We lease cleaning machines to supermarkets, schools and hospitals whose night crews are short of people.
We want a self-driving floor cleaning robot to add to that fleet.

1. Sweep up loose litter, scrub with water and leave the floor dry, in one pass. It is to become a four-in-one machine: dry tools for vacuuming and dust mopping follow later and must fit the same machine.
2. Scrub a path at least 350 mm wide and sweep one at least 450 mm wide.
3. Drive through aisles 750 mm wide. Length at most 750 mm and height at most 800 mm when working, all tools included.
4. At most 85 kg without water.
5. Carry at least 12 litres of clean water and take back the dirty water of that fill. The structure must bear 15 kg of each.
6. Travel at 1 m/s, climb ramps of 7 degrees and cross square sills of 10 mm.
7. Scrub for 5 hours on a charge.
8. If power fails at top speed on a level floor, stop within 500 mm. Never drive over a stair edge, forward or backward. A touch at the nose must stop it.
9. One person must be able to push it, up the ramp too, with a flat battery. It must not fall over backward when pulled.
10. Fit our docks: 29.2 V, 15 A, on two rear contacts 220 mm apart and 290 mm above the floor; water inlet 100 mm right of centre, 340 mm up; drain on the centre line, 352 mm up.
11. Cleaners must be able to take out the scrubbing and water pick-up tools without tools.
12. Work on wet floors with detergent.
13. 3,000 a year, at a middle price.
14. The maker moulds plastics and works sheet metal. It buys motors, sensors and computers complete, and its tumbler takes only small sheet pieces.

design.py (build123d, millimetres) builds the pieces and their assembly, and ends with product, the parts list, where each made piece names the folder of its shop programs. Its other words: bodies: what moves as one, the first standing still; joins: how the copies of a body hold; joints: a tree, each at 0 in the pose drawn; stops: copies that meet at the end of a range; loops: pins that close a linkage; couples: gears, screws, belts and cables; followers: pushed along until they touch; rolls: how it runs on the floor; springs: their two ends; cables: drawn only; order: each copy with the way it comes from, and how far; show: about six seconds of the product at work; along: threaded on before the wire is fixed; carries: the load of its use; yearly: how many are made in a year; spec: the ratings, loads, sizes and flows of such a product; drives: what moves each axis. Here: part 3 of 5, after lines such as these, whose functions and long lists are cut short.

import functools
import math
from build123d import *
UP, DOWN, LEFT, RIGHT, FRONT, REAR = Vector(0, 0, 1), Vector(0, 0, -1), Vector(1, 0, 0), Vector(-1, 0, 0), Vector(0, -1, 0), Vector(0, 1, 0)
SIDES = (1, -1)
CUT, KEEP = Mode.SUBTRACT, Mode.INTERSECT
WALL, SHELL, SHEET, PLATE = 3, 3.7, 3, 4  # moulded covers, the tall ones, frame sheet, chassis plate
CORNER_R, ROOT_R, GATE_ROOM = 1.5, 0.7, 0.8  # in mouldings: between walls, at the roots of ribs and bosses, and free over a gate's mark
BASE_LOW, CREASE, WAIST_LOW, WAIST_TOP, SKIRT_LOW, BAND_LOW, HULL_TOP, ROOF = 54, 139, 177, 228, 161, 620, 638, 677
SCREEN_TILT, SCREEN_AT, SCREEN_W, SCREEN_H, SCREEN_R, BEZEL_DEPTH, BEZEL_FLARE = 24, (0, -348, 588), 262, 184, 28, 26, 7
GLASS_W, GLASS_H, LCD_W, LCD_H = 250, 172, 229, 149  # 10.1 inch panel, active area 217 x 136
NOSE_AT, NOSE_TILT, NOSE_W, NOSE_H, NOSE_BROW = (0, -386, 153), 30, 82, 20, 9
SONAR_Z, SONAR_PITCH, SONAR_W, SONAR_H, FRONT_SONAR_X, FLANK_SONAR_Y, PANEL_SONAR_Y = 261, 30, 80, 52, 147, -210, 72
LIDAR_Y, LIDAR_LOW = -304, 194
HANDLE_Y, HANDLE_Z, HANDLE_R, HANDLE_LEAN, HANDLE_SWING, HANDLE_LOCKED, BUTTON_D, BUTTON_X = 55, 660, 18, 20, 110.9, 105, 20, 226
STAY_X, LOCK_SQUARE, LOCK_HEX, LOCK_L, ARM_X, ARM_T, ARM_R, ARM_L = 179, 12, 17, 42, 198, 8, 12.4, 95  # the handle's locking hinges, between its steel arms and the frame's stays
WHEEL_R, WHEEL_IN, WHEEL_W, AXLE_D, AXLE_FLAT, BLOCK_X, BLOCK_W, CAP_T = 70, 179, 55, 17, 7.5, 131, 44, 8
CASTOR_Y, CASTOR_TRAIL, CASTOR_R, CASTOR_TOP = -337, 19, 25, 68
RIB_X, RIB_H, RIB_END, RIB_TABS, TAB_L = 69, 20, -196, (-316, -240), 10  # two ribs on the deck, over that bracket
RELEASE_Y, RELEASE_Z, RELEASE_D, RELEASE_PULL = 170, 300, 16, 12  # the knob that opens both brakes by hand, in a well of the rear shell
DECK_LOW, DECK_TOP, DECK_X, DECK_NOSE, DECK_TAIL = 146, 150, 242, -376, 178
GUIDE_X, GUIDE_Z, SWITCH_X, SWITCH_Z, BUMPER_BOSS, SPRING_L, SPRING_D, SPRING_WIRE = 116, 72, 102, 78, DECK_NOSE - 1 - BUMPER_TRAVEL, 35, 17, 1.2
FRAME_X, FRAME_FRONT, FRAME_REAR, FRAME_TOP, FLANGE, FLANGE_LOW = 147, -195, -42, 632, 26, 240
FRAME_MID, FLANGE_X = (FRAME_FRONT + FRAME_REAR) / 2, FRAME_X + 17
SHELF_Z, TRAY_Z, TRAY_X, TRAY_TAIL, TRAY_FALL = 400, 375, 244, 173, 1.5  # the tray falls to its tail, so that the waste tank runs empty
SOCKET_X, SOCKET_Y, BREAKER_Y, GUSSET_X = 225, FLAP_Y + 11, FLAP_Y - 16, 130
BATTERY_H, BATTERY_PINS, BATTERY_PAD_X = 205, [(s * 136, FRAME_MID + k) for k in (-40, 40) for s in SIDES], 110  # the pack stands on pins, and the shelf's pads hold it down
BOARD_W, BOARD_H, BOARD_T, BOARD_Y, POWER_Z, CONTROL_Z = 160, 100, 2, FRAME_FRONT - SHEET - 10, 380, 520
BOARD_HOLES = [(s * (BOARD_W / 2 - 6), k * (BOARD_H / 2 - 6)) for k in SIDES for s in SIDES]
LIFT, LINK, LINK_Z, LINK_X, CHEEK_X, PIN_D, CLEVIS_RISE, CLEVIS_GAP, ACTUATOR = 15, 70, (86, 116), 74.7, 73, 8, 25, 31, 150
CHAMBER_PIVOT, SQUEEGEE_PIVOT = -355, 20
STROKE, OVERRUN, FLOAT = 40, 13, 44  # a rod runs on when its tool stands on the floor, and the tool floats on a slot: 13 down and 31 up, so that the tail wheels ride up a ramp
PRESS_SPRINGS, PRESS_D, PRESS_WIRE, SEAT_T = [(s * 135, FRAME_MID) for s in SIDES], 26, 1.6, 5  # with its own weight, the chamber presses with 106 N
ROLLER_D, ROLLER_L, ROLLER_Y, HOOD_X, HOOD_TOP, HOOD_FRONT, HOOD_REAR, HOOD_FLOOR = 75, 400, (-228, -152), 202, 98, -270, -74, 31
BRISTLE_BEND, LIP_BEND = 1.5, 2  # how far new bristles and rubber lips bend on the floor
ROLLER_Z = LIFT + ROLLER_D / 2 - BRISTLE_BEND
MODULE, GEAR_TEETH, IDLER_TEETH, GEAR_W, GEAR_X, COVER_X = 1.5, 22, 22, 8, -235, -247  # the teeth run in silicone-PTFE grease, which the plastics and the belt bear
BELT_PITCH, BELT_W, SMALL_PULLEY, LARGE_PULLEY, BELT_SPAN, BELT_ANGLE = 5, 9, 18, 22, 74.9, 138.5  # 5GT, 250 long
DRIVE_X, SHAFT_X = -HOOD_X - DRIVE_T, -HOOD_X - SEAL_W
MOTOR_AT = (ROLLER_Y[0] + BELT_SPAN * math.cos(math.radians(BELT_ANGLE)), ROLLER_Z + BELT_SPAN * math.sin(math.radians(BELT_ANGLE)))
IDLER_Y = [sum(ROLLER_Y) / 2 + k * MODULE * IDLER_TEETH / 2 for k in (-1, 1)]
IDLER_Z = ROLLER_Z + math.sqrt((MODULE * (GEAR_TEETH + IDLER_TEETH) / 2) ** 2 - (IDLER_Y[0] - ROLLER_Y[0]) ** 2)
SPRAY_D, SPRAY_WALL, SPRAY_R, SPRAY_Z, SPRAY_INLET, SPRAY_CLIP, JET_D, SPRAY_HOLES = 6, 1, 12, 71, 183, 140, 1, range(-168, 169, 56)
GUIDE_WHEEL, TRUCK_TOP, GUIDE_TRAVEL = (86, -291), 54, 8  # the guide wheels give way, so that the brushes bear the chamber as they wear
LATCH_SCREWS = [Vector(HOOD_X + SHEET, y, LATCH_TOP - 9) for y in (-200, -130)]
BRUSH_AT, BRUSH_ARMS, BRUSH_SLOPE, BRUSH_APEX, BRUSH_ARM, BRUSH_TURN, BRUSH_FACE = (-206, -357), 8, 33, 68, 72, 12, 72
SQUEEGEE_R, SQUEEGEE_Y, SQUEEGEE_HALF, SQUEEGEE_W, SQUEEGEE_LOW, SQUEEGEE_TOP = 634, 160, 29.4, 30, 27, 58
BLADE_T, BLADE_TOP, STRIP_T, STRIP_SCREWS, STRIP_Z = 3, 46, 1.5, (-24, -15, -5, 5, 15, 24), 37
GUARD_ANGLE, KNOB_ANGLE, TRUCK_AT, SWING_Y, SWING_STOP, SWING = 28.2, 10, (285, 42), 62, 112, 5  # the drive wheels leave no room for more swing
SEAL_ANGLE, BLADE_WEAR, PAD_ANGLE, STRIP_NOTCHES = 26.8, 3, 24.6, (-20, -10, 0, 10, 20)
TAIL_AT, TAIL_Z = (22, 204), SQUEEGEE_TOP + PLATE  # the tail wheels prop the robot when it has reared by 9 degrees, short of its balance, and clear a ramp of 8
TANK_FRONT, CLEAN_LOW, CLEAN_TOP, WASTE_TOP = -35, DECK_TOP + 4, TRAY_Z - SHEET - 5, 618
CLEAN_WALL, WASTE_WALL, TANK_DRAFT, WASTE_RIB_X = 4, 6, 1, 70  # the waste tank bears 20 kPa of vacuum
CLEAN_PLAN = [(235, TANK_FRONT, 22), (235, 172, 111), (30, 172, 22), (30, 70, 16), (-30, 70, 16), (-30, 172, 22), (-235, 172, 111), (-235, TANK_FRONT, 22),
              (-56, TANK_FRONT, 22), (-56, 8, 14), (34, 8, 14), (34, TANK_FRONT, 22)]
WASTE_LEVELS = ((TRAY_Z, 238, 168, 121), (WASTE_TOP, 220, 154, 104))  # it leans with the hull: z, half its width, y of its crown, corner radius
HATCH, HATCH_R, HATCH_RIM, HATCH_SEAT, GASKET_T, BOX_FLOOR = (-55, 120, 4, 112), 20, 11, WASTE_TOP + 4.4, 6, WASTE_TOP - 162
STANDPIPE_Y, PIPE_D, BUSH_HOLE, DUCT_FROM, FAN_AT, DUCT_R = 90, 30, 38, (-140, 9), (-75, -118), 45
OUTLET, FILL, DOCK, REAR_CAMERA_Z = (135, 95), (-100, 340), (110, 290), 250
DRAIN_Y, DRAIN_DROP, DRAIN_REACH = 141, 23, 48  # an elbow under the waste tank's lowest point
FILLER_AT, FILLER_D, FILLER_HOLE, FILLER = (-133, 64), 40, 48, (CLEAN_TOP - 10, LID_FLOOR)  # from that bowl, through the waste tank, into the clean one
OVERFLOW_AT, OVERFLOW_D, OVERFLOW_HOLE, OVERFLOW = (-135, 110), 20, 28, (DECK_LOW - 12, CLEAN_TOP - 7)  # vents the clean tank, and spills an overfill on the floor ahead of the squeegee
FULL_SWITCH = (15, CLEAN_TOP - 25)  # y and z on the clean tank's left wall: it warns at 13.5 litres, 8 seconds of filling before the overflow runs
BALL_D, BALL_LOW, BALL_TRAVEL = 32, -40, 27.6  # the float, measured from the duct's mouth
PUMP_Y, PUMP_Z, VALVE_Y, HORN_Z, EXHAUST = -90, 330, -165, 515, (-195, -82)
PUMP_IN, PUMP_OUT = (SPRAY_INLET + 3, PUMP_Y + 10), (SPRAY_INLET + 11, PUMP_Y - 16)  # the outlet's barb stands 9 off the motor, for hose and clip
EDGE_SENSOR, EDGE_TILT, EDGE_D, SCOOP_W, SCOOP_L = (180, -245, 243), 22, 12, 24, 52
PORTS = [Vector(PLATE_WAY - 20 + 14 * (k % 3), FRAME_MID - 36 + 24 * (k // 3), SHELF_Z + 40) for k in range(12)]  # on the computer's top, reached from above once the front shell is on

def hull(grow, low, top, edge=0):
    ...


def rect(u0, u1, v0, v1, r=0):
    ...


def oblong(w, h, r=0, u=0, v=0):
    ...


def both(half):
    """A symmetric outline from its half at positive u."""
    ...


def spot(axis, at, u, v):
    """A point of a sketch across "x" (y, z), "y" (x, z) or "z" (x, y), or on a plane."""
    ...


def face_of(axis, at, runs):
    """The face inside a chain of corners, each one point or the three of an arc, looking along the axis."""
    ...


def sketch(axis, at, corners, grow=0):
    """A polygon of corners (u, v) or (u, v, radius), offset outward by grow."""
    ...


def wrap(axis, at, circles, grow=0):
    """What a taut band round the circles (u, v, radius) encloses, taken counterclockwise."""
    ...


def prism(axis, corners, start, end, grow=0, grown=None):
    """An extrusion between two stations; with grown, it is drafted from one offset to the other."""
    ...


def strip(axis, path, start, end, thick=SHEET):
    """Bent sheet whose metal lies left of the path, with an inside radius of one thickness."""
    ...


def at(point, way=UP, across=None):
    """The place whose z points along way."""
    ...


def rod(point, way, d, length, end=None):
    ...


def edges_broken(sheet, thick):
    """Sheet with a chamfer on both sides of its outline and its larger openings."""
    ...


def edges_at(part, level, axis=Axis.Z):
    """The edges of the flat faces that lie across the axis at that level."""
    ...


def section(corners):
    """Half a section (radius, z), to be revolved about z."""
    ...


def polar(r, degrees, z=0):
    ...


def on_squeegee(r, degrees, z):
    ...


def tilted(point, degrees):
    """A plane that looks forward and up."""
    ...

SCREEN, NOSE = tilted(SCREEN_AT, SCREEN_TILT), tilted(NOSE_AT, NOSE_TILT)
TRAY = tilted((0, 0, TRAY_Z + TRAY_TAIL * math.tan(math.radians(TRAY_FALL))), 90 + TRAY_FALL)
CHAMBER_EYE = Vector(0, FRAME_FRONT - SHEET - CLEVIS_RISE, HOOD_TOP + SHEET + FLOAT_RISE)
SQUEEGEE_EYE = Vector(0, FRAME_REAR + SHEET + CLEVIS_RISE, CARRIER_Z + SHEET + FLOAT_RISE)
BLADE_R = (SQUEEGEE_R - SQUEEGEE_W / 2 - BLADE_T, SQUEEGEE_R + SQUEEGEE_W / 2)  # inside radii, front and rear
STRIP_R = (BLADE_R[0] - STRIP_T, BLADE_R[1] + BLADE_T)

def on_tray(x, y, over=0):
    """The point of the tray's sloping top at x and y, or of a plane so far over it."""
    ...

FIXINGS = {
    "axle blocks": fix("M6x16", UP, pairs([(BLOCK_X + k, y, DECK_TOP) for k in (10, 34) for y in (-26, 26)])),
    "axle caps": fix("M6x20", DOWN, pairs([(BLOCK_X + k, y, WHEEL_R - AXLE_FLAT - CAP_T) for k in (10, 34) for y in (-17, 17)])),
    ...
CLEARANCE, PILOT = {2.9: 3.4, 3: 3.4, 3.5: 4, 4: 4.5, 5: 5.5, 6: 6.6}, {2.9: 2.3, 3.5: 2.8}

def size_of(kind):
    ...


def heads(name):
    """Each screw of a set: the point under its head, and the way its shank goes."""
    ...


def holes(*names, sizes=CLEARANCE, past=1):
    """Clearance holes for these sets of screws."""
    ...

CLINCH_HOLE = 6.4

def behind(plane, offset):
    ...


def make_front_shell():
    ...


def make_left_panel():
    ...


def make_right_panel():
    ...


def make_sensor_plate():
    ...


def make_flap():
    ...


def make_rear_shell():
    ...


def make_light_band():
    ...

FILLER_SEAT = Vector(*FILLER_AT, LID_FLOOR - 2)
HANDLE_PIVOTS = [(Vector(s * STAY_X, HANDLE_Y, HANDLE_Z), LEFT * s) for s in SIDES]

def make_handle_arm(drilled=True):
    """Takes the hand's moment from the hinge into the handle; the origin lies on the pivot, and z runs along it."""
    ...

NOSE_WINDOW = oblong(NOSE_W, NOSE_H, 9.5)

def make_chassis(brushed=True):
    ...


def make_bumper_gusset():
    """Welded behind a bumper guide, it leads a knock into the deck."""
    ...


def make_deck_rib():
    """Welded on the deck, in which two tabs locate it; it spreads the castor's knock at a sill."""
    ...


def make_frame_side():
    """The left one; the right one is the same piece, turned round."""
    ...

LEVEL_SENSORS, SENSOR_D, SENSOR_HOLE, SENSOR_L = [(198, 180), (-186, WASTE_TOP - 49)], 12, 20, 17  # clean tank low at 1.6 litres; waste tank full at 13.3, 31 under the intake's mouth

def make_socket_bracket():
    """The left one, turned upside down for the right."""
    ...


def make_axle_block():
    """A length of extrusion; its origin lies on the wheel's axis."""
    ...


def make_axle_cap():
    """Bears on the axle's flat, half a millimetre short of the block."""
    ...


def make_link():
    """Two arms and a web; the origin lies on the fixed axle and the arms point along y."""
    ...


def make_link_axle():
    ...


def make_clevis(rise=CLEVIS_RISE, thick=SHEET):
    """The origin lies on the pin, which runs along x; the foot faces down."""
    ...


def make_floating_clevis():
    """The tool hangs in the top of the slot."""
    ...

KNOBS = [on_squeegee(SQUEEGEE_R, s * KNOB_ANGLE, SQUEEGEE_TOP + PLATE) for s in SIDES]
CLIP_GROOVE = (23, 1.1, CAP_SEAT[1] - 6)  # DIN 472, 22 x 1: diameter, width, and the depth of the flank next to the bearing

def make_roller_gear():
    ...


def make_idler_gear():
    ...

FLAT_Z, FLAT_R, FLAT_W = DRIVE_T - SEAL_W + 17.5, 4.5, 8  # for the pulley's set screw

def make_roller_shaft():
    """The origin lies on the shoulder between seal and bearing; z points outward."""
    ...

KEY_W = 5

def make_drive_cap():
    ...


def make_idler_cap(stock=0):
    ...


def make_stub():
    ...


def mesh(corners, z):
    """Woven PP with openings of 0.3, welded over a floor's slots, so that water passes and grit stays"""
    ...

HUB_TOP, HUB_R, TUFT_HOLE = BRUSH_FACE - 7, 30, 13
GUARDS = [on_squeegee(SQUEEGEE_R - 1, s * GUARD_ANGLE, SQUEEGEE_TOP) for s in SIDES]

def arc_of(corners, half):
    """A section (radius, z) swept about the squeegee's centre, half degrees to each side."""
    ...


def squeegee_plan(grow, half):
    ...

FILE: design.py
def station(degrees):
    """The floor under that place: u outward, v along the squeegee."""
    return Plane(on_squeegee(SQUEEGEE_R, degrees, 0), polar(1, 90 - degrees), UP)


def end_pad(side, grow):
    return prism(station(side * PAD_ANGLE), oblong(22, 20, 5), SQUEEGEE_TOP - 6, SQUEEGEE_TOP + 10 + grow, grow, grow - 0.6)


BLADE_INSERT = 5


def make_squeegee_body(drilled=True):
    roof = SQUEEGEE_TOP - 4
    level = lambda z, grow: face_of("z", z, squeegee_plan(grow, SQUEEGEE_HALF))
    with BuildPart() as body:
        loft([level(SQUEEGEE_LOW, -0.2), level(roof, 0.15)], ruled=True)
        extrude(level(roof, 0.15), 4)
        for s in SIDES:  # shelves for the support wheels
            extrude(wrap("z", roof, [(s * TRUCK_AT[0], TRUCK_AT[1], 13), (s * (TRUCK_AT[0] + 1), TRUCK_AT[1] + 36, 19)]), 4)
            for x, wall in ((TRUCK_AT[0] - 12.6, 84), (TRUCK_AT[0] + 12.8, 70)):  # and their gussets
                rib = prism("z", oblong(2, 60, 0, s * x, 66), BLADE_TOP + 0.6, roof + 1, -0.15, 0.1)
                add(rib & prism("x", [(TRUCK_AT[1] + 6, roof + 0.5), (wall - 6, BLADE_TOP), (wall, BLADE_TOP), (wall, roof + 0.5)], -320, 320))
            add(end_pad(s, 0))
        channel = Solid.make_loft([level(SQUEEGEE_LOW - 1, -3.9).outer_wire(), level(roof, -4.3).outer_wire()], ruled=True)
        add(channel.fillet(CORNER_R, edges_at(channel, roof)), mode=CUT)
        for s in SIDES:  # pockets that grip the end seals
            add(prism(station(s * SEAL_ANGLE), oblong(25, 7.4), SQUEEGEE_LOW, roof + 1, 0, 0.3))
            add([prism(station(s * SEAL_ANGLE), oblong(21.8, 2.9), SQUEEGEE_LOW - 1, roof, 0, -0.28), end_pad(s, -3)], mode=CUT)
        add([rod(Vector(p.X, p.Y, roof + 1), DOWN, 15.4, 10, 15) for p in GUARDS + KNOBS] + [rod((0, SQUEEGEE_Y, roof + 1), UP, 30.4, 28, 29.6)])  # spigot for the 30 mm hose
        add([rod((p.X, p.Y, SQUEEGEE_TOP), DOWN, 8.1, 13.2, 7.86) for p in GUARDS + KNOBS] + [rod((0, SQUEEGEE_Y, roof - 1), UP, 22.4, 31, 24)], mode=CUT)
        add([rod((s * TRUCK_AT[0], TRUCK_AT[1], roof), UP, CLEARANCE[6], 4) for s in SIDES], mode=CUT)
        if drilled:
            add(holes("front strip", "rear strip", sizes={4: BLADE_INSERT}, past=2), mode=CUT)
    return body.part


def band(r, thick, low, top, screws):
    with BuildPart() as piece:
        add(arc_of(rect(r, r + thick, low, top), SQUEEGEE_HALF - 0.6))
        add(holes(screws), mode=CUT)
    return piece.part


BLADE_NOTCHES = [-22.5 + 5 * k for k in range(10)]


def through_band(r, degrees, z, corners):
    return prism(Plane(on_squeegee(r, degrees, z), polar(1, -degrees), polar(-1, 90 - degrees)), corners, -5, 1)


def blade(r):
    """Its screws pass through slots, so that it can be set lower as it wears."""
    with BuildPart() as rubber:
        add(arc_of(rect(r, r + BLADE_T, LIFT - LIP_BEND, BLADE_TOP), SQUEEGEE_HALF - 0.6))
        add([through_band(r, a, STRIP_Z + BLADE_WEAR / 2, oblong(CLEARANCE[4], CLEARANCE[4] + BLADE_WEAR)) for a in STRIP_SCREWS], mode=CUT)
    return rubber.part


def make_front_blade():
    with BuildPart() as rubber:  # the notches let water in
        add(blade(BLADE_R[0]))
        add([through_band(BLADE_R[0], a, LIFT, oblong(6, 12)) for a in BLADE_NOTCHES], mode=CUT)
    return rubber.part


def make_rear_blade():
    return blade(BLADE_R[1])


def make_end_seal():
    """Closes the channel between the blades, so that all air comes in through the notches."""
    with BuildPart() as seal:
        extrude(sketch("z", -BLADE_T / 2, both([(SQUEEGEE_W / 2 - 0.05, LIFT - LIP_BEND / 2), (SQUEEGEE_W / 2 - 0.05, SQUEEGEE_LOW), (10.7, SQUEEGEE_LOW), (10.7, SQUEEGEE_TOP - 4.2, 2)])), BLADE_T)
    return seal.part


def make_front_strip(brushed=True):
    with BuildPart() as cover:
        add(band(STRIP_R[0], STRIP_T, SQUEEGEE_LOW + 1, BLADE_TOP, "front strip"))
        add([through_band(STRIP_R[0], a, SQUEEGEE_LOW, oblong(14, 18)) for a in STRIP_NOTCHES], mode=CUT)
    return edges_broken(cover.part, STRIP_T) if brushed else cover.part


def make_rear_strip(brushed=True):
    cover = band(STRIP_R[1], STRIP_T, SQUEEGEE_LOW + 1, BLADE_TOP, "rear strip")
    return edges_broken(cover, STRIP_T) if brushed else cover


def make_guard_roller():
    with BuildPart() as roller:
        revolve(section([(4.1, 10.5), (4.2, 0), (6.8, 0), (7, 9), (21.3, 9), (21.5, 3), (24.7, 3), (24.7, 4), (24.4, 19.5, 1), (21.5, 19.5), (21.3, 12), (15.2, 12), (15, 19), (13, 19), (12.8, 12), (7, 12),
                         (6.8, 19.7), (4.2, 19.7)]), Axis.Z)
        add([prism(Plane(at((0, 0, 0), UP, polar(1, 60 * k))), rect(14, 23, -0.9, 0.9), 11, 17.5, 0, -0.1) for k in range(6)])
    return roller.part


# ---------------------------------------------------------------- tanks and air


TANK_EDGE = 11
TANK_LEAN = math.tan(math.radians(TANK_DRAFT))


def rounded(body, grow):
    ends = body.faces().sort_by(Axis.Z)
    return body.solid().fillet(TANK_EDGE + grow, ends[0].edges() + ends[-1].edges())


def clean_body(grow=0):
    return rounded(prism("z", CLEAN_PLAN, CLEAN_LOW - grow, CLEAN_TOP + grow, grow, grow - (CLEAN_TOP - CLEAN_LOW) * TANK_LEAN), grow)


def waste_plan(z, side, crown, r):
    """Two grooves stiffen the flat front."""
    front = TANK_FRONT + (z - TRAY_Z) * TANK_LEAN
    half = [(WASTE_RIB_X + dx, front + dy, 14) for dx, dy in ((-24, 0), (-12, 9), (12, 9), (24, 0))] + [(side, front, 22), (side, crown - 24, r)]
    return half + [(0, crown + 8, 850)] + both(half)[len(half) :]


def waste_body(grow=0):
    ends = [sketch("z", level[0] + s * grow, waste_plan(*level), grow).outer_wire() for level, s in zip(WASTE_LEVELS, (-1, 1))]
    return rounded(Solid.make_loft(ends, ruled=True) - behind(TRAY, -grow), grow)


def on_front(low, x, z):
    """The seat on the drafted front wall of a tank that starts at the height low."""
    return tilted((x, TANK_FRONT + (z - low) * TANK_LEAN, z), TANK_DRAFT)


OUTLET_AT, FILL_AT, DRAIN_AT = Vector(*OUTLET, CLEAN_LOW), Vector(FILL[0], CLEAN_PLAN[1][1] - (FILL[1] - CLEAN_LOW) * TANK_LEAN, FILL[1]), spot(TRAY, 0, 0, DRAIN_Y)
FULL_SEAT = Plane((CLEAN_PLAN[0][0] - (FULL_SWITCH[1] - CLEAN_LOW) * TANK_LEAN, *FULL_SWITCH), REAR, LEFT + UP * TANK_LEAN)
DRAIN_MOUTH = spot(TRAY, -DRAIN_DROP, 0, DRAIN_Y + DRAIN_REACH - 5)
SENSOR_SEATS = [on_front(low, *place) for low, place in zip((CLEAN_LOW, TRAY_Z), LEVEL_SENSORS)] + [FULL_SEAT]
FILLER_SEALS = [(Vector(*FILLER_AT, CLEAN_TOP), UP), (on_tray(*FILLER_AT), -TRAY.z_dir), (Vector(*FILLER_AT, WASTE_TOP), UP), (FILLER_SEAT, UP)]

# Rubber pads that keep the tanks from sliding: the sheet that each sticks to, its place, and the way to the tank
TANK_PADS = [(sheet, Vector(s * x, y, z), way or RIGHT * s) for sheet, x, y, z, way in (
    ("Bulkhead-1", 100, FRAME_REAR + SHEET, 195, REAR), ("Bulkhead-1", DECK_X - SHEET, 10, 200, None),
    ("Bulkhead-1", 130, FRAME_REAR + SHEET, 400, REAR), ("Tank tray-1", TRAY_X - SHEET, 5, 394, None), ("Tank tray-1", 61, TRAY_TAIL - SHEET, 390, FRONT)) for s in SIDES]
THIN_PADS = [Vector(s * 70, DECK_TAIL - PLATE, 180) for s in SIDES]
HATCH_Y = (HATCH[2] + HATCH[3]) / 2
HATCH_SCREWS = [Vector(x, HATCH_Y, WASTE_TOP) for x in (HATCH[0] - 22, HATCH[1] + 22)]
STRAINER_D, STRAINER_HOLE, DRAIN_HOLE = 14, 22, 24
CLEAN_PORTS = [(OUTLET_AT, UP, STRAINER_HOLE), (Vector(*OVERFLOW_AT, CLEAN_LOW), UP, OVERFLOW_HOLE), (FILL_AT, FRONT, 18), (FILLER_SEALS[0][0], DOWN, FILLER_HOLE),
               *((seat.origin, -seat.z_dir, SENSOR_HOLE) for seat in SENSOR_SEATS[::2])]
WASTE_PORTS = [(on_tray(0, STANDPIPE_Y), TRAY.z_dir, BUSH_HOLE), (Vector(*DUCT_FROM, WASTE_TOP), DOWN, BUSH_HOLE), (DRAIN_AT, TRAY.z_dir, DRAIN_HOLE)] + [(p, DOWN, 12) for p in HATCH_SCREWS]
WASTE_PORTS += [(point, -way, FILLER_HOLE) for point, way in FILLER_SEALS[1:3]] + [(SENSOR_SEATS[1].origin, -SENSOR_SEATS[1].z_dir, SENSOR_HOLE)]


def make_clean_tank():
    with BuildPart() as clean:  # 15 litres to the brim
        add(clean_body() - clean_body(-CLEAN_WALL))
        add([rod(point - way * 2, way, d, CLEAN_WALL + 5) for point, way, d in CLEAN_PORTS], mode=CUT)
    return clean.part


def make_waste_tank():
    """It stays in the robot: it runs empty through its floor, and is rinsed through its hatch. It is built with its floor level, and tilts with the tray."""
    level = Rot(TRAY_FALL, 0, 0)
    with BuildPart() as waste:  # 16 litres to the brim
        add(level * (waste_body() - waste_body(-WASTE_WALL)))
        add(prism(Plane((UP * WASTE_TOP).rotate(Axis.X, TRAY_FALL)), rect(*HATCH, HATCH_R), -WASTE_WALL - 1, 5), mode=CUT)
        add([level * rod(point - way * 2, way, d, WASTE_WALL + 5) for point, way, d in WASTE_PORTS], mode=CUT)
    return waste.part


def make_tank_mat():
    with BuildPart() as mat:
        extrude(sketch("z", DECK_TOP, CLEAN_PLAN, -5), CLEAN_LOW - DECK_TOP)
        add([prism("z", rect(s * (BLOCK_X - 4), s * (BLOCK_X + 48), -40, 38, 6)[::s], DECK_TOP, CLEAN_LOW) for s in SIDES] + [prism("z", rect(-68, 68, -40, 31, 6), DECK_TOP, CLEAN_LOW)], mode=CUT)  # clear the screw heads
        add([rod((*place, CLEAN_LOW), DOWN, hole + 14, CLEAN_LOW - DECK_TOP) for place, hole in ((OUTLET, STRAINER_HOLE), (OVERFLOW_AT, OVERFLOW_HOLE))], mode=CUT)
    return mat.part


def make_hatch_gasket():
    with BuildPart() as gasket:  # closed-cell EPDM foam, squeezed by a good quarter
        extrude(sketch("z", WASTE_TOP, rect(*HATCH, HATCH_R), HATCH_RIM), GASKET_T)
        extrude(sketch("z", WASTE_TOP, rect(*HATCH, HATCH_R), 5), GASKET_T, mode=CUT)
    return gasket.part


def air_notch():
    """Lets the air out of the filter box above the highest water, on the side away from the fan."""
    return prism("x", [(HATCH_Y + u, WASTE_TOP + v, r) for u, v, r in both([(28, -28, 5), (30.5, 3, 0)])], HATCH[1] - 8, HATCH[1] + 6)


BOX_SLOTS, BOX_SLOT_Y, BOX_SLOT_L = range(-35, 96, 10), 42, 50


def make_filter_box():
    """For scrubbing; for dry work a dust box takes its place, and the dry tools that of the squeegee."""
    plan, floor = rect(*HATCH, HATCH_R), BOX_FLOOR
    with BuildPart() as box:  # 2.5 litres
        add(prism("z", plan, floor, WASTE_TOP, -3.6, -1))
        extrude(sketch("z", WASTE_TOP, plan, 4.5), 2)
        add(prism("z", plan, floor + 2, WASTE_TOP + 3, -5.6, -3), mode=CUT)
        add([rod((0, STANDPIPE_Y, floor), UP, PIPE_D + 1, 2)] + [prism("z", oblong(4, BOX_SLOT_L, 1.6, x, BOX_SLOT_Y), floor, floor + 2) for x in BOX_SLOTS], mode=CUT)
        add(air_notch(), mode=CUT)
    return box.part


def make_filter_mesh():
    return mesh(rect(BOX_SLOTS[0] - 7, BOX_SLOTS[-1] + 7, BOX_SLOT_Y - BOX_SLOT_L / 2 - 4, BOX_SLOT_Y + BOX_SLOT_L / 2 + 4, 8), BOX_FLOOR + 2)


def make_hatch_cover():
    plan, low = rect(*HATCH, HATCH_R), HATCH_SEAT
    a, b, c, d = [(x, y, HATCH_R + HATCH_RIM) for x, y, r in rect(*(edge + s * HATCH_R for edge, s in zip(HATCH, 2 * SIDES)))]
    right, left = [(p.X, p.Y, 9) for p in HATCH_SCREWS]
    with BuildPart() as cover:
        extrude(wrap("z", low, [a, b, left, c, d, right]), 3)
        add(prism("z", plan, low + 3, low + 20, 0.7, -1))
        fillet(edges_at(cover, low + 20), CORNER_R + WALL)
        fillet(cover.faces().filter_by(Axis.Z).sort_by(Axis.Z)[1].inner_wires()[0].edges(), CORNER_R)
        add(prism("z", oblong(80, 2.4, 1, (HATCH[0] + HATCH[1]) / 2, HATCH_Y), low + 19, low + 36, 0.2, -0.1))  # grip
        fillet(cover.edges(Select.NEW), ROOT_R)
        add([prism("z", plan, low - 1, low + 17, -2, -3.8)] + [rod(p, UP, CLEARANCE[5] + 1, 9) for p in HATCH_SCREWS], mode=CUT)
        fillet(edges_at(cover, low + 17), CORNER_R)
    return cover.part


STANDPIPE, PIPE_WALL, DUCT_WALL = (TRAY_Z - 30, WASTE_TOP - 12), 2, 1.5


def pipe(d, low, top):
    with BuildPart() as tube:
        with BuildSketch(Plane.XY.offset(low)):
            Circle(d / 2)
            Circle(d / 2 - PIPE_WALL, mode=CUT)
        extrude(amount=top - low)
    return tube.part


def make_standpipe():
    return pipe(PIPE_D, *STANDPIPE)


def make_filler_pipe():
    return pipe(FILLER_D, *FILLER)


def make_overflow_pipe():
    return pipe(OVERFLOW_D, *OVERFLOW)


INTAKE, ELBOW, ELBOW_SOCKET = Vector(*DUCT_FROM, WASTE_TOP - 18), Vector(*DUCT_FROM, WASTE_TOP + 22), (18, 40)  # where the socket's floor and mouth lie
DUCT_WAY = (Vector(FAN_AT) - Vector(DUCT_FROM)).normalized()
DUCT_PATH = [ELBOW + DUCT_WAY * ELBOW_SOCKET[0], Vector(*FAN_AT, ELBOW.Z), Vector(*FAN_AT, HORN_Z + 20)]


def make_fan_duct():
    with BuildPart() as duct:
        with BuildLine() as path:
            FilletPolyline(*DUCT_PATH, radius=DUCT_R)
        with BuildSketch(Plane(DUCT_PATH[0], z_dir=DUCT_WAY)):
            Circle(PIPE_D / 2)
            Circle(PIPE_D / 2 - DUCT_WALL, mode=CUT)
        sweep(path=path.wire())
    return duct.part


def make_dock_plate():
    with BuildPart() as plate:
        with BuildSketch():
            RectangleRounded(54, 34, 5)
            with GridLocations(32, 0, 2, 1):
                Circle(CLEARANCE[4] / 2, mode=CUT)
        extrude(amount=2)
    return plate.part


def coil(d, wire, length):
    with BuildPart() as spring:
        with BuildSketch():
            Circle(d / 2)
            Circle(d / 2 - wire, mode=CUT)
        extrude(amount=length)
    return spring.part


def make_bumper_spring():
    return coil(SPRING_D, SPRING_WIRE, SPRING_L)


def make_chamber_spring():
    return coil(PRESS_D, PRESS_WIRE, DECK_LOW - HOOD_TOP)


def make_power_board():
    with BuildPart() as board:
        with BuildSketch():
            RectangleRounded(BOARD_W, BOARD_H, 3)
            with Locations(BOARD_HOLES):
                Circle(1.6, mode=CUT)
        extrude(amount=BOARD_T)
    return board.part


def make_control_board():
    return make_power_board()


# ---------------------------------------------------------------- bought parts


def turned(*corners):
    with BuildPart() as part:
        revolve(section(list(corners)), Axis.Z)
    return part.part


def built(solids, less=()):
    with BuildPart() as part:
        add(solids)
        if less:
            add(less, mode=CUT)
    return part.part


def disc(d, low, top):
    return rod((0, 0, low), UP, d, top - low)


def block(w, h, low, top, r=0, u=0, v=0):
    return prism("z", oblong(w, h, r, u, v), low, top)


def hexagon(flats, low, top):
    return prism("z", [tuple(polar(flats / math.sqrt(3), 60 * k))[:2] for k in range(6)], low, top)


def make_screw(kind):
    """ISO 7380 button heads, and pan heads that form their own thread."""
    d, length = size_of(kind)
    head, high, key = {2.9: (5.5, 2.4, 2), 3: (5.7, 1.65, 2), 3.5: (6.6, 2.9, 2), 4: (7.6, 2.2, 2.5), 5: (9.5, 2.75, 3), 6: (10.5, 3.3, 4)}[d]
    tip, point = (0.1 * d, 0.8 * d) if d in PILOT else (0.38 * d, 0.12 * d)
    body = turned((0, -length), (tip, -length), (d / 2, point - length), (d / 2, 0), (head / 2, 0), (head / 2, 0.2 * high), (0.4 * head, 0.62 * high), (0.26 * head, high), (0, high))
    return built(body, hexagon(key, 0.4 * high, high))


def make_shoulder_screw(d, length, thread):
    """The origin lies on the shoulder's end; the thread points down."""
    head, high, deep = {6: (10, 4.5, 9.5), 8: (13, 5.5, 11)}[d]
    top = length + high
    return built(turned((0, -deep), (thread / 2, -deep), (thread / 2, 0), (d / 2 - 0.015, 0), (d / 2 - 0.015, length), (head / 2, length), (head / 2, top - 0.6), (head / 2 - 0.6, top), (0, top)),
                 hexagon(d / 2, top - 3, top))


def make_nut(d, flats, high):
    return built(hexagon(flats, 0, high), disc(d, 0, high))


def make_lock_nut(d):
    flats, metal, high = {4: (7, 3.2, 5), 6: (10, 5.2, 7)}[d]
    return built([hexagon(flats, 0, metal), disc(0.94 * flats, metal, high)], disc(d, 0, high))


def make_clinch_nut():
    return turned((2.5, -0.9), (CLINCH_HOLE / 2, -0.9), (CLINCH_HOLE / 2, 0), (4.35, 0), (4.35, 2), (2.5, 2))


def make_ring(bore, outside, low, top):
    return built(disc(outside, low, top), disc(bore, low, top))


def make_clip():
    return built(disc(14, 0, 0.9), [disc(7, 0, 0.9), block(8, 5.8, 0, 0.9, u=-4)])


def make_bush(bore, flange, length, play):
    return built([disc(flange, 0, 1), disc(bore + 2, 0, length)], disc(bore + play, 0, length))


def make_clevis_pin():
    x = CLEVIS_GAP / 2 + SHEET
    return turned((0, -x - 2), (6, -x - 2), (6, -x), (3.98, -x), (3.98, x + 0.2), (3.5, x + 0.2), (3.5, x + 1.15), (3.98, x + 1.15), (3.98, x + 3), (3.4, x + 3.6), (0, x + 3.6))


def make_hub_axle():
    """The origin lies on the wheel's inner face; z points outward."""
    reach = BLOCK_X - WHEEL_IN
    return built([disc(AXLE_D, reach, 52), disc(22, 12, 42)], [block(20, 4, reach, -3, v=-AXLE_FLAT - 2), disc(10.5, reach, 26)])  # the bore takes the motor's lead and the brake's cable


def make_hub_stator():
    return built([disc(100, 25, 29), disc(32, 16, 38), make_ring(70, 102, 15, 39)], [disc(22, 0, 50)] + [prism(Plane(at((0, 0, 0), UP, polar(1, 20 * k))), rect(40, 52, -1.5, 1.5), 0, 50) for k in range(18)])


def make_hub_brake():
    return built([make_ring(22, 96, 12.3, 14.8), make_ring(48, 96, 6.3, 12.3)])


def make_hub_rotor():
    return turned((17.5, 2), (62, 2), (62, 50), (56, 50), (56, 40), (51.6, 40), (51.6, 14), (56, 14), (56, 6), (22, 6), (22, 12), (17.5, 12))


def make_hub_cover():
    cover = turned((0, 59), (15.5, 59), (15.5, 58), (16.5, 58), (16.5, 59), (50, 58, 20), (67, 56), (67, WHEEL_W), (62, WHEEL_W), (62, 50), (22, 50), (22, 42), (17.5, 42), (17.5, 52), (14, 52), (14, 54), (0, 54))
    wells = built([make_ring(5.6, 8, 54.5, 60), disc(8, 56.4, 60), hexagon(2.5, 55, 57)])  # round the heads of its six screws
    return built(cover, [wells.moved(Location(polar(57, 60 * k - 72))) for k in range(6)])


def make_tyre():
    return turned((62, 0), (WHEEL_R, 0, 3), (WHEEL_R, WHEEL_W, 3), (62, WHEEL_W))


def make_castor_plate():
    """The castor's plate and fork have their origin on the floor, under the swivel."""
    return built([block(78, 60, CASTOR_TOP - 3, CASTOR_TOP, 6), disc(48, CASTOR_TOP - 9, CASTOR_TOP - 3), disc(12, CASTOR_TOP - 14, CASTOR_TOP - 9)],
                 [h.moved(Location((0, -CASTOR_Y, 0))) for h in holes("castor")])


def make_castor_fork():
    web = Solid.extrude(wrap("x", -2.5, [(-8, 44, 9), (CASTOR_TRAIL, CASTOR_R, 11), (14, 44, 9)]), LEFT * 5)
    return built([disc(46, 52, CASTOR_TOP - 9.1), web], [disc(12.1, CASTOR_TOP - 14.1, CASTOR_TOP), rod((-3, CASTOR_TRAIL, CASTOR_R), LEFT, 8.1, 6)])


def make_castor_wheels():
    half = [(0, 22), (12, 22), (14, 23), (CASTOR_R, 23, 9), (CASTOR_R, 2.8, 9), (4, 2.8)]
    return turned(*half, *((p[0], -p[1], *p[2:]) for p in half[::-1]))


def make_truck(drop=23):
    """A fixed castor on a threaded stem; the origin lies on its seat."""
    fork = [strip("y", [(10.5, -drop), (10.5, 0), (-10.5, 0), (-10.5, -drop)], -9, 9, 2.5), rod((-10.5, 0, -drop), LEFT, 18, 21), disc(6, 0, 14)]
    return built(fork, rod((-8, 0, -drop), LEFT, 19, 16) - rod((-8, 0, -drop), LEFT, 6, 16))


def make_guide_sleeve():
    """The origin lies on its seat."""
    return built([disc(16, -2, 0), disc(10, 0, 11)], block(6.1, 6.1, -2, 11))


def make_guide_fork():
    """Like the fixed castor's, on a square plunger."""
    return built([make_truck() & behind(Plane.XY, 0), block(6, 6, 0, 19)])


def make_truck_wheel():
    return turned((3.05, -7.7), (16, -7.7, 4), (16, 7.7, 4), (3.05, 7.7))


def make_actuator():
    """The origin lies on the upper pin, which runs along x; the rod points down."""
    return built([rod((-15, 0, 0), LEFT, 18, 30), block(30, 14, -15, 0), block(63, 30, -40, -15, 13, u=-16.5), disc(26, -108, -40), rod((-32, 0, -40), DOWN, 30, 58)],
                 [rod((-15, 0, 0), LEFT, 8.05, 30), disc(16.1, -108, -50)])


def make_actuator_rod():
    return built([disc(16, -ACTUATOR, -50.5 - STROKE + LIFT + OVERRUN), rod((-15, 0, -ACTUATOR), LEFT, 18, 30)], rod((-15, 0, -ACTUATOR), LEFT, 8.05, 30))


def gear_motor(d, length, boss, shaft, bolts=14, screw=3):
    """The flange lies on z = 0 and the shaft points up."""
    return built([disc(d, -length, 0), disc(boss, 0, 2), disc(d - 8, -length - 2, -length)], [disc(shaft + 0.1, -30, 2)] + [rod(polar(bolts, 45 + 90 * k), DOWN, screw, screw + 4) for k in range(4)])


def make_motor_shaft():
    return built(disc(10, -29.9, 32), prism("z", rect(FLAT_R, 6, -5, 5), 16, 32))


def make_brush_shaft():
    return built(disc(8, -29.9, 20), [prism("z", rect(3, 6, -5, 5), 5, 20), disc(3, 12, 20)])


def pulley_r(count):
    return count * BELT_PITCH / math.tau - 0.57


def make_pulley(count, flange):
    r = pulley_r(count)
    grooves = [rod(polar(r - 0.5, 360 * k / count, 1.2), UP, 3, 10.3) for k in range(count)]
    return built([disc(2 * (r + flange), 0, 1.2), disc(2 * r, 0, 12), disc(2 * (r + flange), 11.5, 12.7), disc(22, 12, 20.2)], grooves + [disc(10, 0, 21), rod((0, 0, 16.5), LEFT, 4, 22)])


def make_circlip():
    groove = CLIP_GROOVE[0]
    lugs = block(13, 4.2, 0, 1, v=2.1 - groove / 2) & disc(groove, 0, 1)
    return built([make_ring(groove - 4.6, groove, 0, 1), lugs], [block(5, groove, 0, 1, v=-groove / 2)] + [rod((s * 4.5, -8.6, 0), UP, 2, 1) for s in SIDES])


def make_belt():
    wheels = [(ROLLER_Y[0], ROLLER_Z, pulley_r(LARGE_PULLEY)), (*MOTOR_AT, pulley_r(SMALL_PULLEY))]
    x = DRIVE_X - 2.85 - BELT_W
    return built(Solid.extrude(wrap("x", x, wheels, 1.7), LEFT * BELT_W), Solid.extrude(wrap("x", x, wheels), LEFT * BELT_W))


def make_roller_brush():
    half = ROLLER_L / 2 - 2
    row = Solid.extrude(face_of("z", -half, [[Vector(22, -2)], [polar(ROLLER_D / 2, a) for a in (-9, 0, 9)], [Vector(22, 2)]]), UP * 2 * half)  # tufts
    return built([disc(46, -half, half)] + [row.rotate(Axis.Z, 36 * k + 18) for k in range(10)], [disc(40, -half, half)] + [block(48, KEY_W, s * half, s * (half - 6)) for s in SIDES])


TUFT_R = 3.2
TUFT = (BRUSH_APEX - 0.05 - TUFT_R * math.cos(math.radians(BRUSH_SLOPE))) / math.sin(math.radians(BRUSH_SLOPE)) - BRUSH_ARM  # the last 5 lie bent on the floor


def make_tuft():
    return turned((0, 1 - TUFT_HOLE), (1.73, 1 - TUFT_HOLE), (1.73, 0), (TUFT_R, TUFT), (0, TUFT))


def make_knob():
    grip = block(64, 20, 10, 24, 9.5)
    return built([disc(6, -16, 0), rod((0, 0, 0), UP, 18, 10, 19), grip.fillet(3, grip.faces().sort_by(Axis.Z)[-1].edges())])


def make_thumb_screw():
    return built([disc(5, -10, 0), disc(10, 0, 7.5), disc(20, 7.5, 11.5)], [rod(polar(10.3, 15 * k, 7.5), UP, 1.4, 4) for k in range(24)])


def make_battery():
    plug = block(44, 24, BATTERY_H, BATTERY_H + 14, 4, 70, -55)
    return built([block(250, 145, 0, BATTERY_H, 8), block(290, 104, 0, 3, 4), plug], [block(110, 30, BATTERY_H - 15, BATTERY_H, 8, v=20)] + [rod((x, y - FRAME_MID, 0), UP, 8.6, 3) for x, y in BATTERY_PINS])


def make_battery_pin():
    return built(turned((0, -8), (2.5, -8), (2.5, 0), (4, 0), (4, 10), (2.4, 16), (0, 16)), hexagon(3, 12, 16))


def make_battery_pad():
    return built(block(24, 40, DECK_TOP + BATTERY_H - 2 - SHELF_Z + SHEET, 0, 3))


def make_breaker():
    """The origin lies on the panel's inner face, and the button points along z."""
    return built([block(16, 32, -42, 0, 2), disc(12, 0, 11), disc(7, 11, 14), disc(11, 14, 19)])


def make_release_body():
    """The origin lies on the panel's inner face; the cables leave its foot."""
    return built([block(30, 24, -28, 0, 4), block(56, 16, -24, -8, 3, v=4), disc(RELEASE_D, 0, 11.5)], disc(8.1, -24, 11.5))


def make_release_knob():
    grip = block(32, 11, 13, 22, 5)
    return built([disc(12, 11.5, 13), grip.fillet(2, grip.faces().sort_by(Axis.Z)[-1].edges())], disc(6, 11.5, 20))


def make_computer():
    fins = [block(2, 96, SHELF_Z + 36, SHELF_Z + 52, u=16 + 8 * k, v=FRAME_MID) for k in range(9)]
    sockets = [block(9, 16, p.Z - 4, p.Z, 1, p.X, p.Y) - block(5.2, 12.6, p.Z - 3, p.Z, 0, p.X, p.Y) for p in PORTS]
    return built([block(122, 128, SHELF_Z, SHELF_Z + 3, 4, 72, FRAME_MID), block(122, 100, SHELF_Z, SHELF_Z + 36, 3, 72, FRAME_MID)] + fins + sockets, holes("computer"))


def make_wheel_driver():
    x = FRAME_X + SHEET
    return built([prism("x", oblong(80, 144, 4, FRAME_MID, 520), x, x + 3), prism("x", oblong(80, 110, 3, FRAME_MID, 520), x, x + 31)], holes("wheel driver"))


def make_pump():
    x, ports = FRAME_X + SHEET, (((*PUMP_IN, PUMP_Z - 54), UP), ((*PUMP_OUT, PUMP_Z - 10), DOWN))
    body = [prism("x", oblong(18, 86, 4, PUMP_Y, PUMP_Z - 14), x, x + 3), rod((x + 19, PUMP_Y, PUMP_Z - 42), UP, 34, 56), prism("z", oblong(50, 44, 6, x + 27, PUMP_Y - 2), PUMP_Z - 42, PUMP_Z - 22)]
    return built(body + [rod(tip, way, 7, 14) for tip, way in ports], holes("pump") + [rod(tip, way, 4, 18) for tip, way in ports])


def make_valve():
    x = FRAME_X + SHEET
    return built([prism("x", oblong(38, 36, 3, VALVE_Y + 8, PUMP_Z), x, x + 3), prism("x", oblong(22, 24, 3, VALVE_Y, PUMP_Z), x, SPRAY_INLET + 9), rod((SPRAY_INLET, VALVE_Y, PUMP_Z - 24), UP, 7, 48)],
                 holes("valve") + [rod((SPRAY_INLET, VALVE_Y, PUMP_Z - 24), UP, 4, 48)])


FAN_LOW, FAN_TOP = SHELF_Z + 15, HORN_Z + 34


def make_fan():
    """The origin lies on its feet; air comes in at the top and leaves toward -x."""
    horn = HORN_Z - FAN_LOW
    case = turned((0, 0), (54, 0, 3), (54, 66), (62, 72), (62, horn + 19, 4), (24, horn + 19), (24, FAN_TOP - FAN_LOW), (0, FAN_TOP - FAN_LOW))
    return built([case, rod((0, 0, horn), RIGHT, 34, 68)], [disc(116, horn - 15, horn + 15), disc(BUSH_HOLE, horn + 18, FAN_TOP - FAN_LOW), disc(26, horn, horn + 34), rod((0, 0, horn), RIGHT, 28, 68), disc(8.1, 20, horn)]
                 + [rod(polar(46, 120 * k), UP, 6, 12) for k in range(3)])

def make_impeller():
    horn = HORN_Z - FAN_LOW
    return built([disc(8, 20.1, horn - 10), disc(96, horn - 13, horn - 11)] + [prism(Plane(at(polar(14, 40 * k), UP, polar(1, 40 * k + 40))), rect(0, 36, -0.5, 0.5), horn - 12, horn + 12) for k in range(9)])


def make_silencer():
    """The origin lies on the axis of its inlet, which points toward +x."""
    return built([disc(50, -95, 22), disc(PIPE_D, -115, -95), rod((0, 0, 0), LEFT, 28.08, 50), rod((0, 0, 0), LEFT, 34, 40)], [disc(25, -115, 14), rod((0, 0, 0), LEFT, 24, 50)])


def make_grommet():
    return turned((4, -4.5), (6, -4.5), (6.8, -3), (6, -3), (6, 0), (8, 0), (8, 1.5), (4, 1.5))


def make_cable_grommet(hole):
    return turned((hole / 2 - 1.5, -1.5), (hole / 2 + 2, -1.5), (hole / 2 + 2, 0), (hole / 2 + 0.3, 0), (hole / 2 + 0.3, PLATE - 1), (hole / 2 - 0.3, PLATE), (hole / 2 - 1.5, PLATE))


def make_tank_bush(d, hole, wall):
    bore, out, rim = d / 2 - 0.45, hole / 2 + 0.35, hole / 2 + 4  # squeezed by a sixth
    return turned((bore, -wall - 2), (hole / 2 - 1, -wall - 2), (out, -wall), (out, 0), (rim, 0), (rim, 2), (bore, 2))


CUFF = 6


def make_hose_cuff():
    """The origin lies on the spigot's end, and z points along the hose."""
    bore = PIPE_D / 2 - 0.4
    return turned((bore, -18), (18, -18), (18, -14), (18.8, -14), (18.8, -5), (18, -5), (18, CUFF), (bore, CUFF))  # the clip's worm


def make_float_seat():
    """A rubber collar that grips the duct's end, where the origin lies; the cage hangs on its lip, and the ball rises against it."""
    bore = PIPE_D / 2 - 0.45
    return turned((13, -3), (21, -3), (21, -1), (19.3, -1), (19.3, 9), (bore, 9), (bore, 0), (13, 0))


def make_float_cage():
    """Air comes in through the windows under the seat; the cup below them fills through three small holes."""
    floor = BALL_LOW - BALL_D / 2
    cage = turned((19, 4), (19, -1), (21.2, -1), (21.2, -3.2), (19, -3.2), (19, floor), (0, floor), (0, floor - 2), (21, floor - 2), (21, -23), (24, -21), (24, 4))
    windows = [prism(Plane(at((0, 0, 0), UP, polar(1, 60 * k))), rect(14, 28, -7.5, 7.5), -19, -5) for k in range(6)]
    ribs = [prism(Plane(at((0, 0, 0), UP, polar(1, 60 * k + 30))), rect(BALL_D / 2 + 0.3, 20, -1, 1), floor - 1, -3.2) for k in range(6)]  # they guide the ball
    return built([cage, *ribs], windows + [rod(polar(13, 120 * k, floor), DOWN, 4, 2) for k in range(3)])


def make_float_ball():
    return built(Solid.make_sphere(BALL_D / 2))


def make_air_filter():
    """A sleeve over the cage's windows, 10 above the full level."""
    return make_ring(47.5, 66, -21, 4)


def make_filler_cap():
    """The origin lies on the pipe's end."""
    return built([disc(FILLER_D + 4, 0, 2.5), disc(FILLER_D - 2 * PIPE_WALL + 0.5, -10, 0), block(30, 4, 2.5, 9, 1.5)], disc(FILLER_D - 10, -10, 0))


def make_elbow():
    """The origin lies where the two legs' axes meet; the spigot points down, and the socket along x."""
    leg, (floor, mouth), bore = (ELBOW - INTAKE).Z, ELBOW_SOCKET, PIPE_D - 2 * PIPE_WALL
    bent = lambda d: Solid.make_sphere(d / 2 + 0.3).rotate(Axis.X, 45) + disc(d, -leg, 0) + rod((0, 0, 0), LEFT, d, floor)
    return built([bent(PIPE_D), rod((floor - 2, 0, 0), LEFT, PIPE_D + 6, mouth - floor + 2)], [bent(bore), rod((floor, 0, 0), LEFT, PIPE_D - 0.08, mouth - floor)])


def make_drain_valve():
    """The origin lies on the tank's underside; its mouth is flush with the floor inside."""
    way = [((0, 0, -DRAIN_DROP), REAR, d, DRAIN_REACH) for d in (27, 19)]
    return built([disc(DRAIN_HOLE, 0, WASTE_WALL), disc(DRAIN_HOLE + 8, -5, 0), disc(28, -DRAIN_DROP - 14, -5), rod(*way[0])], [disc(20, -DRAIN_DROP - 9, WASTE_WALL), rod(*way[1])])


STRAINER_WAY, STRAINER_BARB = polar(1, 243), Vector(*OUTLET, DECK_LOW - 12)


def make_strainer():
    """Hangs under the deck, its spigot in the tank's floor; the origin lies on its flange."""
    top, barb = CLEAN_LOW + CLEAN_WALL + 2 - DECK_LOW, DOWN * 12
    return built([block(60, 20, -4, 0, 9), disc(36, -20, 0), disc(33, -38, -20), disc(STRAINER_D, 0, top), rod(barb, STRAINER_WAY, 7, 32)],
                 [disc(28, -35, -5), disc(10, -6, top), rod(barb, STRAINER_WAY, 4, 32)] + [rod((s * 24, 0, 0), DOWN, CLEARANCE[4], 4) for s in SIDES])


def make_level_sensor():
    """The origin lies on the tank's wall, and the prism points into the water."""
    return turned((0, -18), (SENSOR_D / 2, -12), (SENSOR_D / 2, 2), (SENSOR_HOLE / 2, 2), (SENSOR_HOLE / 2, SENSOR_L), (0, SENSOR_L))


def make_drop_sensor():
    """The origin lies on its seat, and it looks along z."""
    return built([block(36, 10, 0, 2, 4), block(18, 14, 0, 14, 2)], [rod((s * 14, 0, 0), UP, CLEARANCE[3], 2) for s in SIDES] + [rod((s * 4, 0, 13.5), UP, 6, 1) for s in SIDES])


def make_edge_sensor():
    """The origin lies on its seat, and it looks along z."""
    return built([disc(EDGE_D, -30, 0), disc(15, 0, 3)], [rod((s * 3, 0, 2.5), UP, 4.5, 1) for s in SIDES])


def make_spray_clip():
    """The origin lies on the tube's axis, which runs along x."""
    r = SPRAY_D / 2
    return built([rod((-4.5, 0, 0), LEFT, SPRAY_D + 2, 9), block(9, 1, -14.5, 0, v=r + 0.5)], [rod((-4.5, 0, 0), LEFT, SPRAY_D, 9), rod((0, r - 1, -10), REAR, CLEARANCE[3], 3)])


def make_spray_cap():
    return built(disc(SPRAY_D + 3, -8, 2), disc(SPRAY_D - 0.4, -8, 0))


def make_lock_spindle():
    """The fixed part of a locking hinge; the origin lies on the stay's outer face."""
    return built([block(LOCK_SQUARE, LOCK_SQUARE, 0.2 - PLATE, 0), disc(LOCK_HEX - 0.1, 0, ARM_X - STAY_X - 0.1), disc(11, 0, LOCK_L - 8), disc(8.5, 0, LOCK_L)], disc(6.4, -PLATE, LOCK_L))


def make_lock_button():
    """Its moving part, with the button that frees it; the screw's head keeps it on, under a cap."""
    low, top = ARM_X - STAY_X, BUTTON_X - STAY_X
    knob = turned((0, low + ARM_T + 1), (BUTTON_D / 2, low + ARM_T + 1), (BUTTON_D / 2, top, 2), (0, top))
    return built([hexagon(LOCK_HEX, low, low + ARM_T + 1), knob], [disc(11.1, low, LOCK_L - 3), disc(8.6, low, top), disc(11.1, LOCK_L - 0.1, top)])


def make_weld_nut():
    return built([disc(21, 0, 1.5), hexagon(10, 1.5, 5.2)], disc(6, 0, 5.2))


def make_tank_boss():
    return built([disc(18, 0, HATCH_SEAT - WASTE_TOP), disc(12, -9, 0)], disc(5, -6, HATCH_SEAT - WASTE_TOP))


def make_tank_fitting(d, inside, outside, reach):
    """Sits in a tank's wall at z = 0, with its collar and its spout outside."""
    return built([disc(d, -inside, 0.5), disc(d + 8, 0.5, 6), disc(outside, 6, reach)], disc(min(d, outside) - 4, -inside, reach))


def make_sonar():
    pads = [block(6, 4.5, -10, -SHELL - 0.03, v=s * 23.75) for s in SIDES]
    barrels = [rod((s * SONAR_PITCH / 2, 0, -10), UP, 22.4, 7) for s in SIDES]
    rings = [make_ring(13, 14.4, -3.6, -2).moved(Location((s * SONAR_PITCH / 2, 0, 0))) for s in SIDES]
    return built([block(58, 52, -12, -10, 12), block(52, 18, -19, -12, 3)] + pads + barrels, rings + [rod((0, s * 14, -13), UP, CLEARANCE[2.9], 4) for s in SIDES])


def make_window_sensor(w, h, r, inset, deep):
    """A module whose glass is bonded on its seat at z = 0."""
    return built([block(w, h, 0, 1.2, r), block(w - inset, h - inset, -deep, 0, r - inset / 2 + 1.5)], disc(5, 0.9, 2).moved(Location((0, -h / 6, 0))))


def make_nose_camera():
    return built([prism(NOSE, NOSE_WINDOW, 0, 1.2), prism("y", oblong(NOSE_W - 7, 12, 5.5, v=NOSE_AT[2]), -395, -362) & behind(NOSE, 0.6)], [rod(spot(NOSE, 0.9, s * 22, 0), NOSE.z_dir, 4, 1) for s in SIDES])


def make_stop_body():
    return built([disc(29.5, 0, 11), disc(22, -13, 0), block(15, 15, -44, -13, 1)], disc(18.1, -1, 11))


def make_stop_head():
    return turned((0, 4), (9, 4), (9, 22), (13, 24), (15, 34, 1), (14, 39, 1.5), (0, 39))


def make_panel_barrel(hollow):
    return built([disc(25, 0, 5), disc(20, -14, 0), disc(17, -32, -14)], hollow)


def make_switch_barrel():
    return built([disc(8, -26, 0), hexagon(12, 0, 4), disc(9, 4, 16)], disc(4.1, -26, -8))


def make_led_strip():
    return built(hull(-2.5, BAND_LOW + 2, BAND_LOW + 10) - hull(-4.5, BAND_LOW, BAND_LOW + 12) & prism("z", rect(-200, 200, 100, 200), 600, 650))


def make_switch_plunger():
    return turned((0, -43.2), (1, -43.2), (2, -42), (2, -14.2), (0, -14.2))


def make_fan_mount():
    return built([disc(20, 0, 15), disc(6, -12, 25)])


def make_display():
    return built([block(GLASS_W, GLASS_H, -2, 0, SCREEN_R - 6), block(LCD_W, LCD_H, -9.5, -2, 3)])


def make_lamp():
    return turned((3, -6), (4.5, -6), (4.5, 0), (12.5, 0), (12.5, 2), (11, 2), (5.5, 0.6), (3, 0.6))


def make_lamp_lens():
    return turned((0, -5), (2.97, -5), (2.97, 0.6), (5, 0.6), (4.4, 2.6, 3), (0, 3.6))


def make_colour_camera():
    return turned((0, -20), (6.5, -20), (6.5, 0), (9, 0), (9, 1.5), (6.5, 1.5), (6, 0.6), (0, 1.4))


def make_top_camera():
    return turned((0, -20), (15, -20), (15, 0), (31, 0), (31, 1.2), (12, 1.2), (9, 3, 8), (0, 3.6))


def make_lidar():
    return built([block(74, 40, 0, 6, 12), disc(44, 6, 15), disc(48, -21, 6), rod((0, 0, -21), DOWN, 42, WAIST_TOP + WALL - 21 - LIDAR_LOW, 39)], [rod((s * 31, 0, 0), UP, 3, 6) for s in SIDES])


def make_speaker():
    return turned((17, 0), (20, 0), (20, 4), (11, 10), (11, 17), (0, 17), (0, 6), (8, 6))


def make_standoff():
    return built([hexagon(5.5, 0, 10), disc(3, -6, 0)], disc(3, 3, 10))

# ---------------------------------------------------------------- where the copies stand

HERE = Location()
LINKS = [(y, z) for y in (CHAMBER_PIVOT, SQUEEGEE_PIVOT) for z in LINK_Z]
AXLES = [Vector(0, y + k * LINK, z) for y, z in LINKS for k in (0, 1)]
EYES = [eye + UP * k * ACTUATOR for eye in (CHAMBER_EYE, SQUEEGEE_EYE) for k in (0, 1)]
HUBS = [at((s * WHEEL_IN, 0, WHEEL_R), LEFT * s, REAR * s) for s in SIDES]
BLOCKS = [Location((s * BLOCK_X, 0, WHEEL_R), (0, 0, 90 - 90 * s)) for s in SIDES]
TRUCKS, GUIDES = [[Vector(s * x, y, TRUCK_TOP) for s in SIDES] for x, y in (TRUCK_AT, GUIDE_WHEEL)]
LOCKS = [at(point, way) for point, way in HANDLE_PIVOTS]
BRUSH = Location((*BRUSH_AT, 0), (0, 0, BRUSH_TURN))
FAN, SILENCER = Location((*FAN_AT, FAN_LOW)), Vector(FAN_AT[0] - 108, FAN_AT[1], HORN_Z)
SPIGOTS = [(Vector(0, SQUEEGEE_Y, SQUEEGEE_TOP + 25), UP), (Vector(0, STANDPIPE_Y, STANDPIPE[0]), DOWN), (SILENCER + DOWN * 115, DOWN)]
THUMB_SCREWS = [at(p, LEFT) for p in LATCH_SCREWS] + [at((p.X, p.Y, HATCH_SEAT + 3)) for p in HATCH_SCREWS]
SOCKETS = [Vector(s * SOCKET_X, SOCKET_Y, SONAR_Z) for s in SIDES]
BREAKER, RELEASE = Vector(SHEET - SOCKET_X, BREAKER_Y, SONAR_Z), at((0, RELEASE_Y - WALL, RELEASE_Z), REAR)
TAIL_DROP = TAIL_Z - TRUCK_TOP + 23
GEARS = [(ROLLER_Y[0], ROLLER_Z, GEAR_TEETH), (IDLER_Y[0], IDLER_Z, IDLER_TEETH), (IDLER_Y[1], IDLER_Z, IDLER_TEETH), (ROLLER_Y[1], ROLLER_Z, GEAR_TEETH)]
PHASES = [0]
for (y0, z0, n0), (y1, z1, n1) in zip(GEARS, GEARS[1:]):
    line = math.degrees(math.atan2(z1 - z0, y1 - y0))
    PHASES.append(line + 180 + 180 / n1 + (line - PHASES[-1]) * n0 / n1)


def in_train(k, x, way=RIGHT):
    """A place on the axis of the k-th gear."""
    tooth = polar(1, PHASES[k])
    return at((x, *GEARS[k][:2]), way, Vector(0, tooth.X, tooth.Y))


ROLLERS = (0, 3)
BLADE_SCREWS = heads("front strip") + heads("rear strip")
MOTOR_TURN, MOTOR_FLANGE = [Vector(0, *tuple(polar(1, BELT_ANGLE + k))[:2]) for k in (0, 45)]  # no motor screw lies under the belt


def screws_of(kind):
    screw = make_screw(kind)
    return [place * screw for size, places, body in FIXINGS.values() if size == kind for place in places]


if __name__ == "__main__":
    side, socket_bracket, axle_block, axle_cap = make_frame_side(), make_socket_bracket(), make_axle_block(), make_axle_cap()
    link, axle, clevis, clevis_pin, clip, bush = make_link(), make_link_axle(), make_clevis(), make_clevis_pin(), make_clip(), make_bush(8, 15, 5.5, 0.04)
    actuator, actuator_rod, truck, truck_wheel = make_actuator(), make_actuator_rod(), make_truck(), make_truck_wheel()
    hub_axle, hub_stator, hub_rotor, hub_cover, tyre, hub_bearing = make_hub_axle(), make_hub_stator(), make_hub_rotor(), make_hub_cover(), make_tyre(), make_ring(AXLE_D + 0.04, 35, 0, 10)
    roller, drive_cap, idler_cap, shaft, stub = make_roller_brush(), make_drive_cap(), make_idler_cap(), make_roller_shaft(), make_stub()
    gear, idler, tuft, guard, knob, thumb_screw = make_roller_gear(), make_idler_gear(), make_tuft(), make_guard_roller(), make_knob(), make_thumb_screw()
    inner, outer, small_inner, small_outer = make_ring(10, 13.8, 0, 6), make_ring(13.9, 22, 0, 6), make_ring(8, 10.6, 0, 5), make_ring(10.7, 16, 0, 5)
    sonar_plate, sonar, flap, grommet, tank_bush, dock_plate = make_sensor_plate(), make_sonar(), make_flap(), make_grommet(), make_tank_bush(PIPE_D, BUSH_HOLE, WASTE_WALL), make_dock_plate()
    lock_nut, small_lock_nut, clinch_nut, spring, switch_barrel = make_lock_nut(6), make_lock_nut(4), make_clinch_nut(), make_bumper_spring(), make_switch_barrel()
    floating_clevis, chamber_spring, seat = make_floating_clevis(), make_chamber_spring(), make_ring(CLEARANCE[3], 22, 0, SEAT_T)
    camera, standoff, gusset, handle_arm, end_seal = make_colour_camera(), make_standoff(), make_bumper_gusset(), make_handle_arm(), make_end_seal()
    bearing_places = [in_train(k, x) for x in (SHAFT_X, ROLLER_L / 2 - CLIP_GROOVE[2]) for k in ROLLERS]
    assembly = Compound(children=[
        HERE * make_chassis(),  # Chassis-1
        *[Location((s * GUSSET_X, 0, 0)) * gusset for s in SIDES],  # Bumper gusset
        *[Location((s * RIB_X, 0, 0)) * make_deck_rib() for s in SIDES],  # Deck rib
        HERE * make_front_shell(),  # Front shell-1
        HERE * make_left_panel(),  # Left panel-1
        HERE * make_right_panel(),  # Right panel-1
        HERE * make_rear_shell(),  # Rear shell-1
        HERE * make_light_band(),  # Light band-1
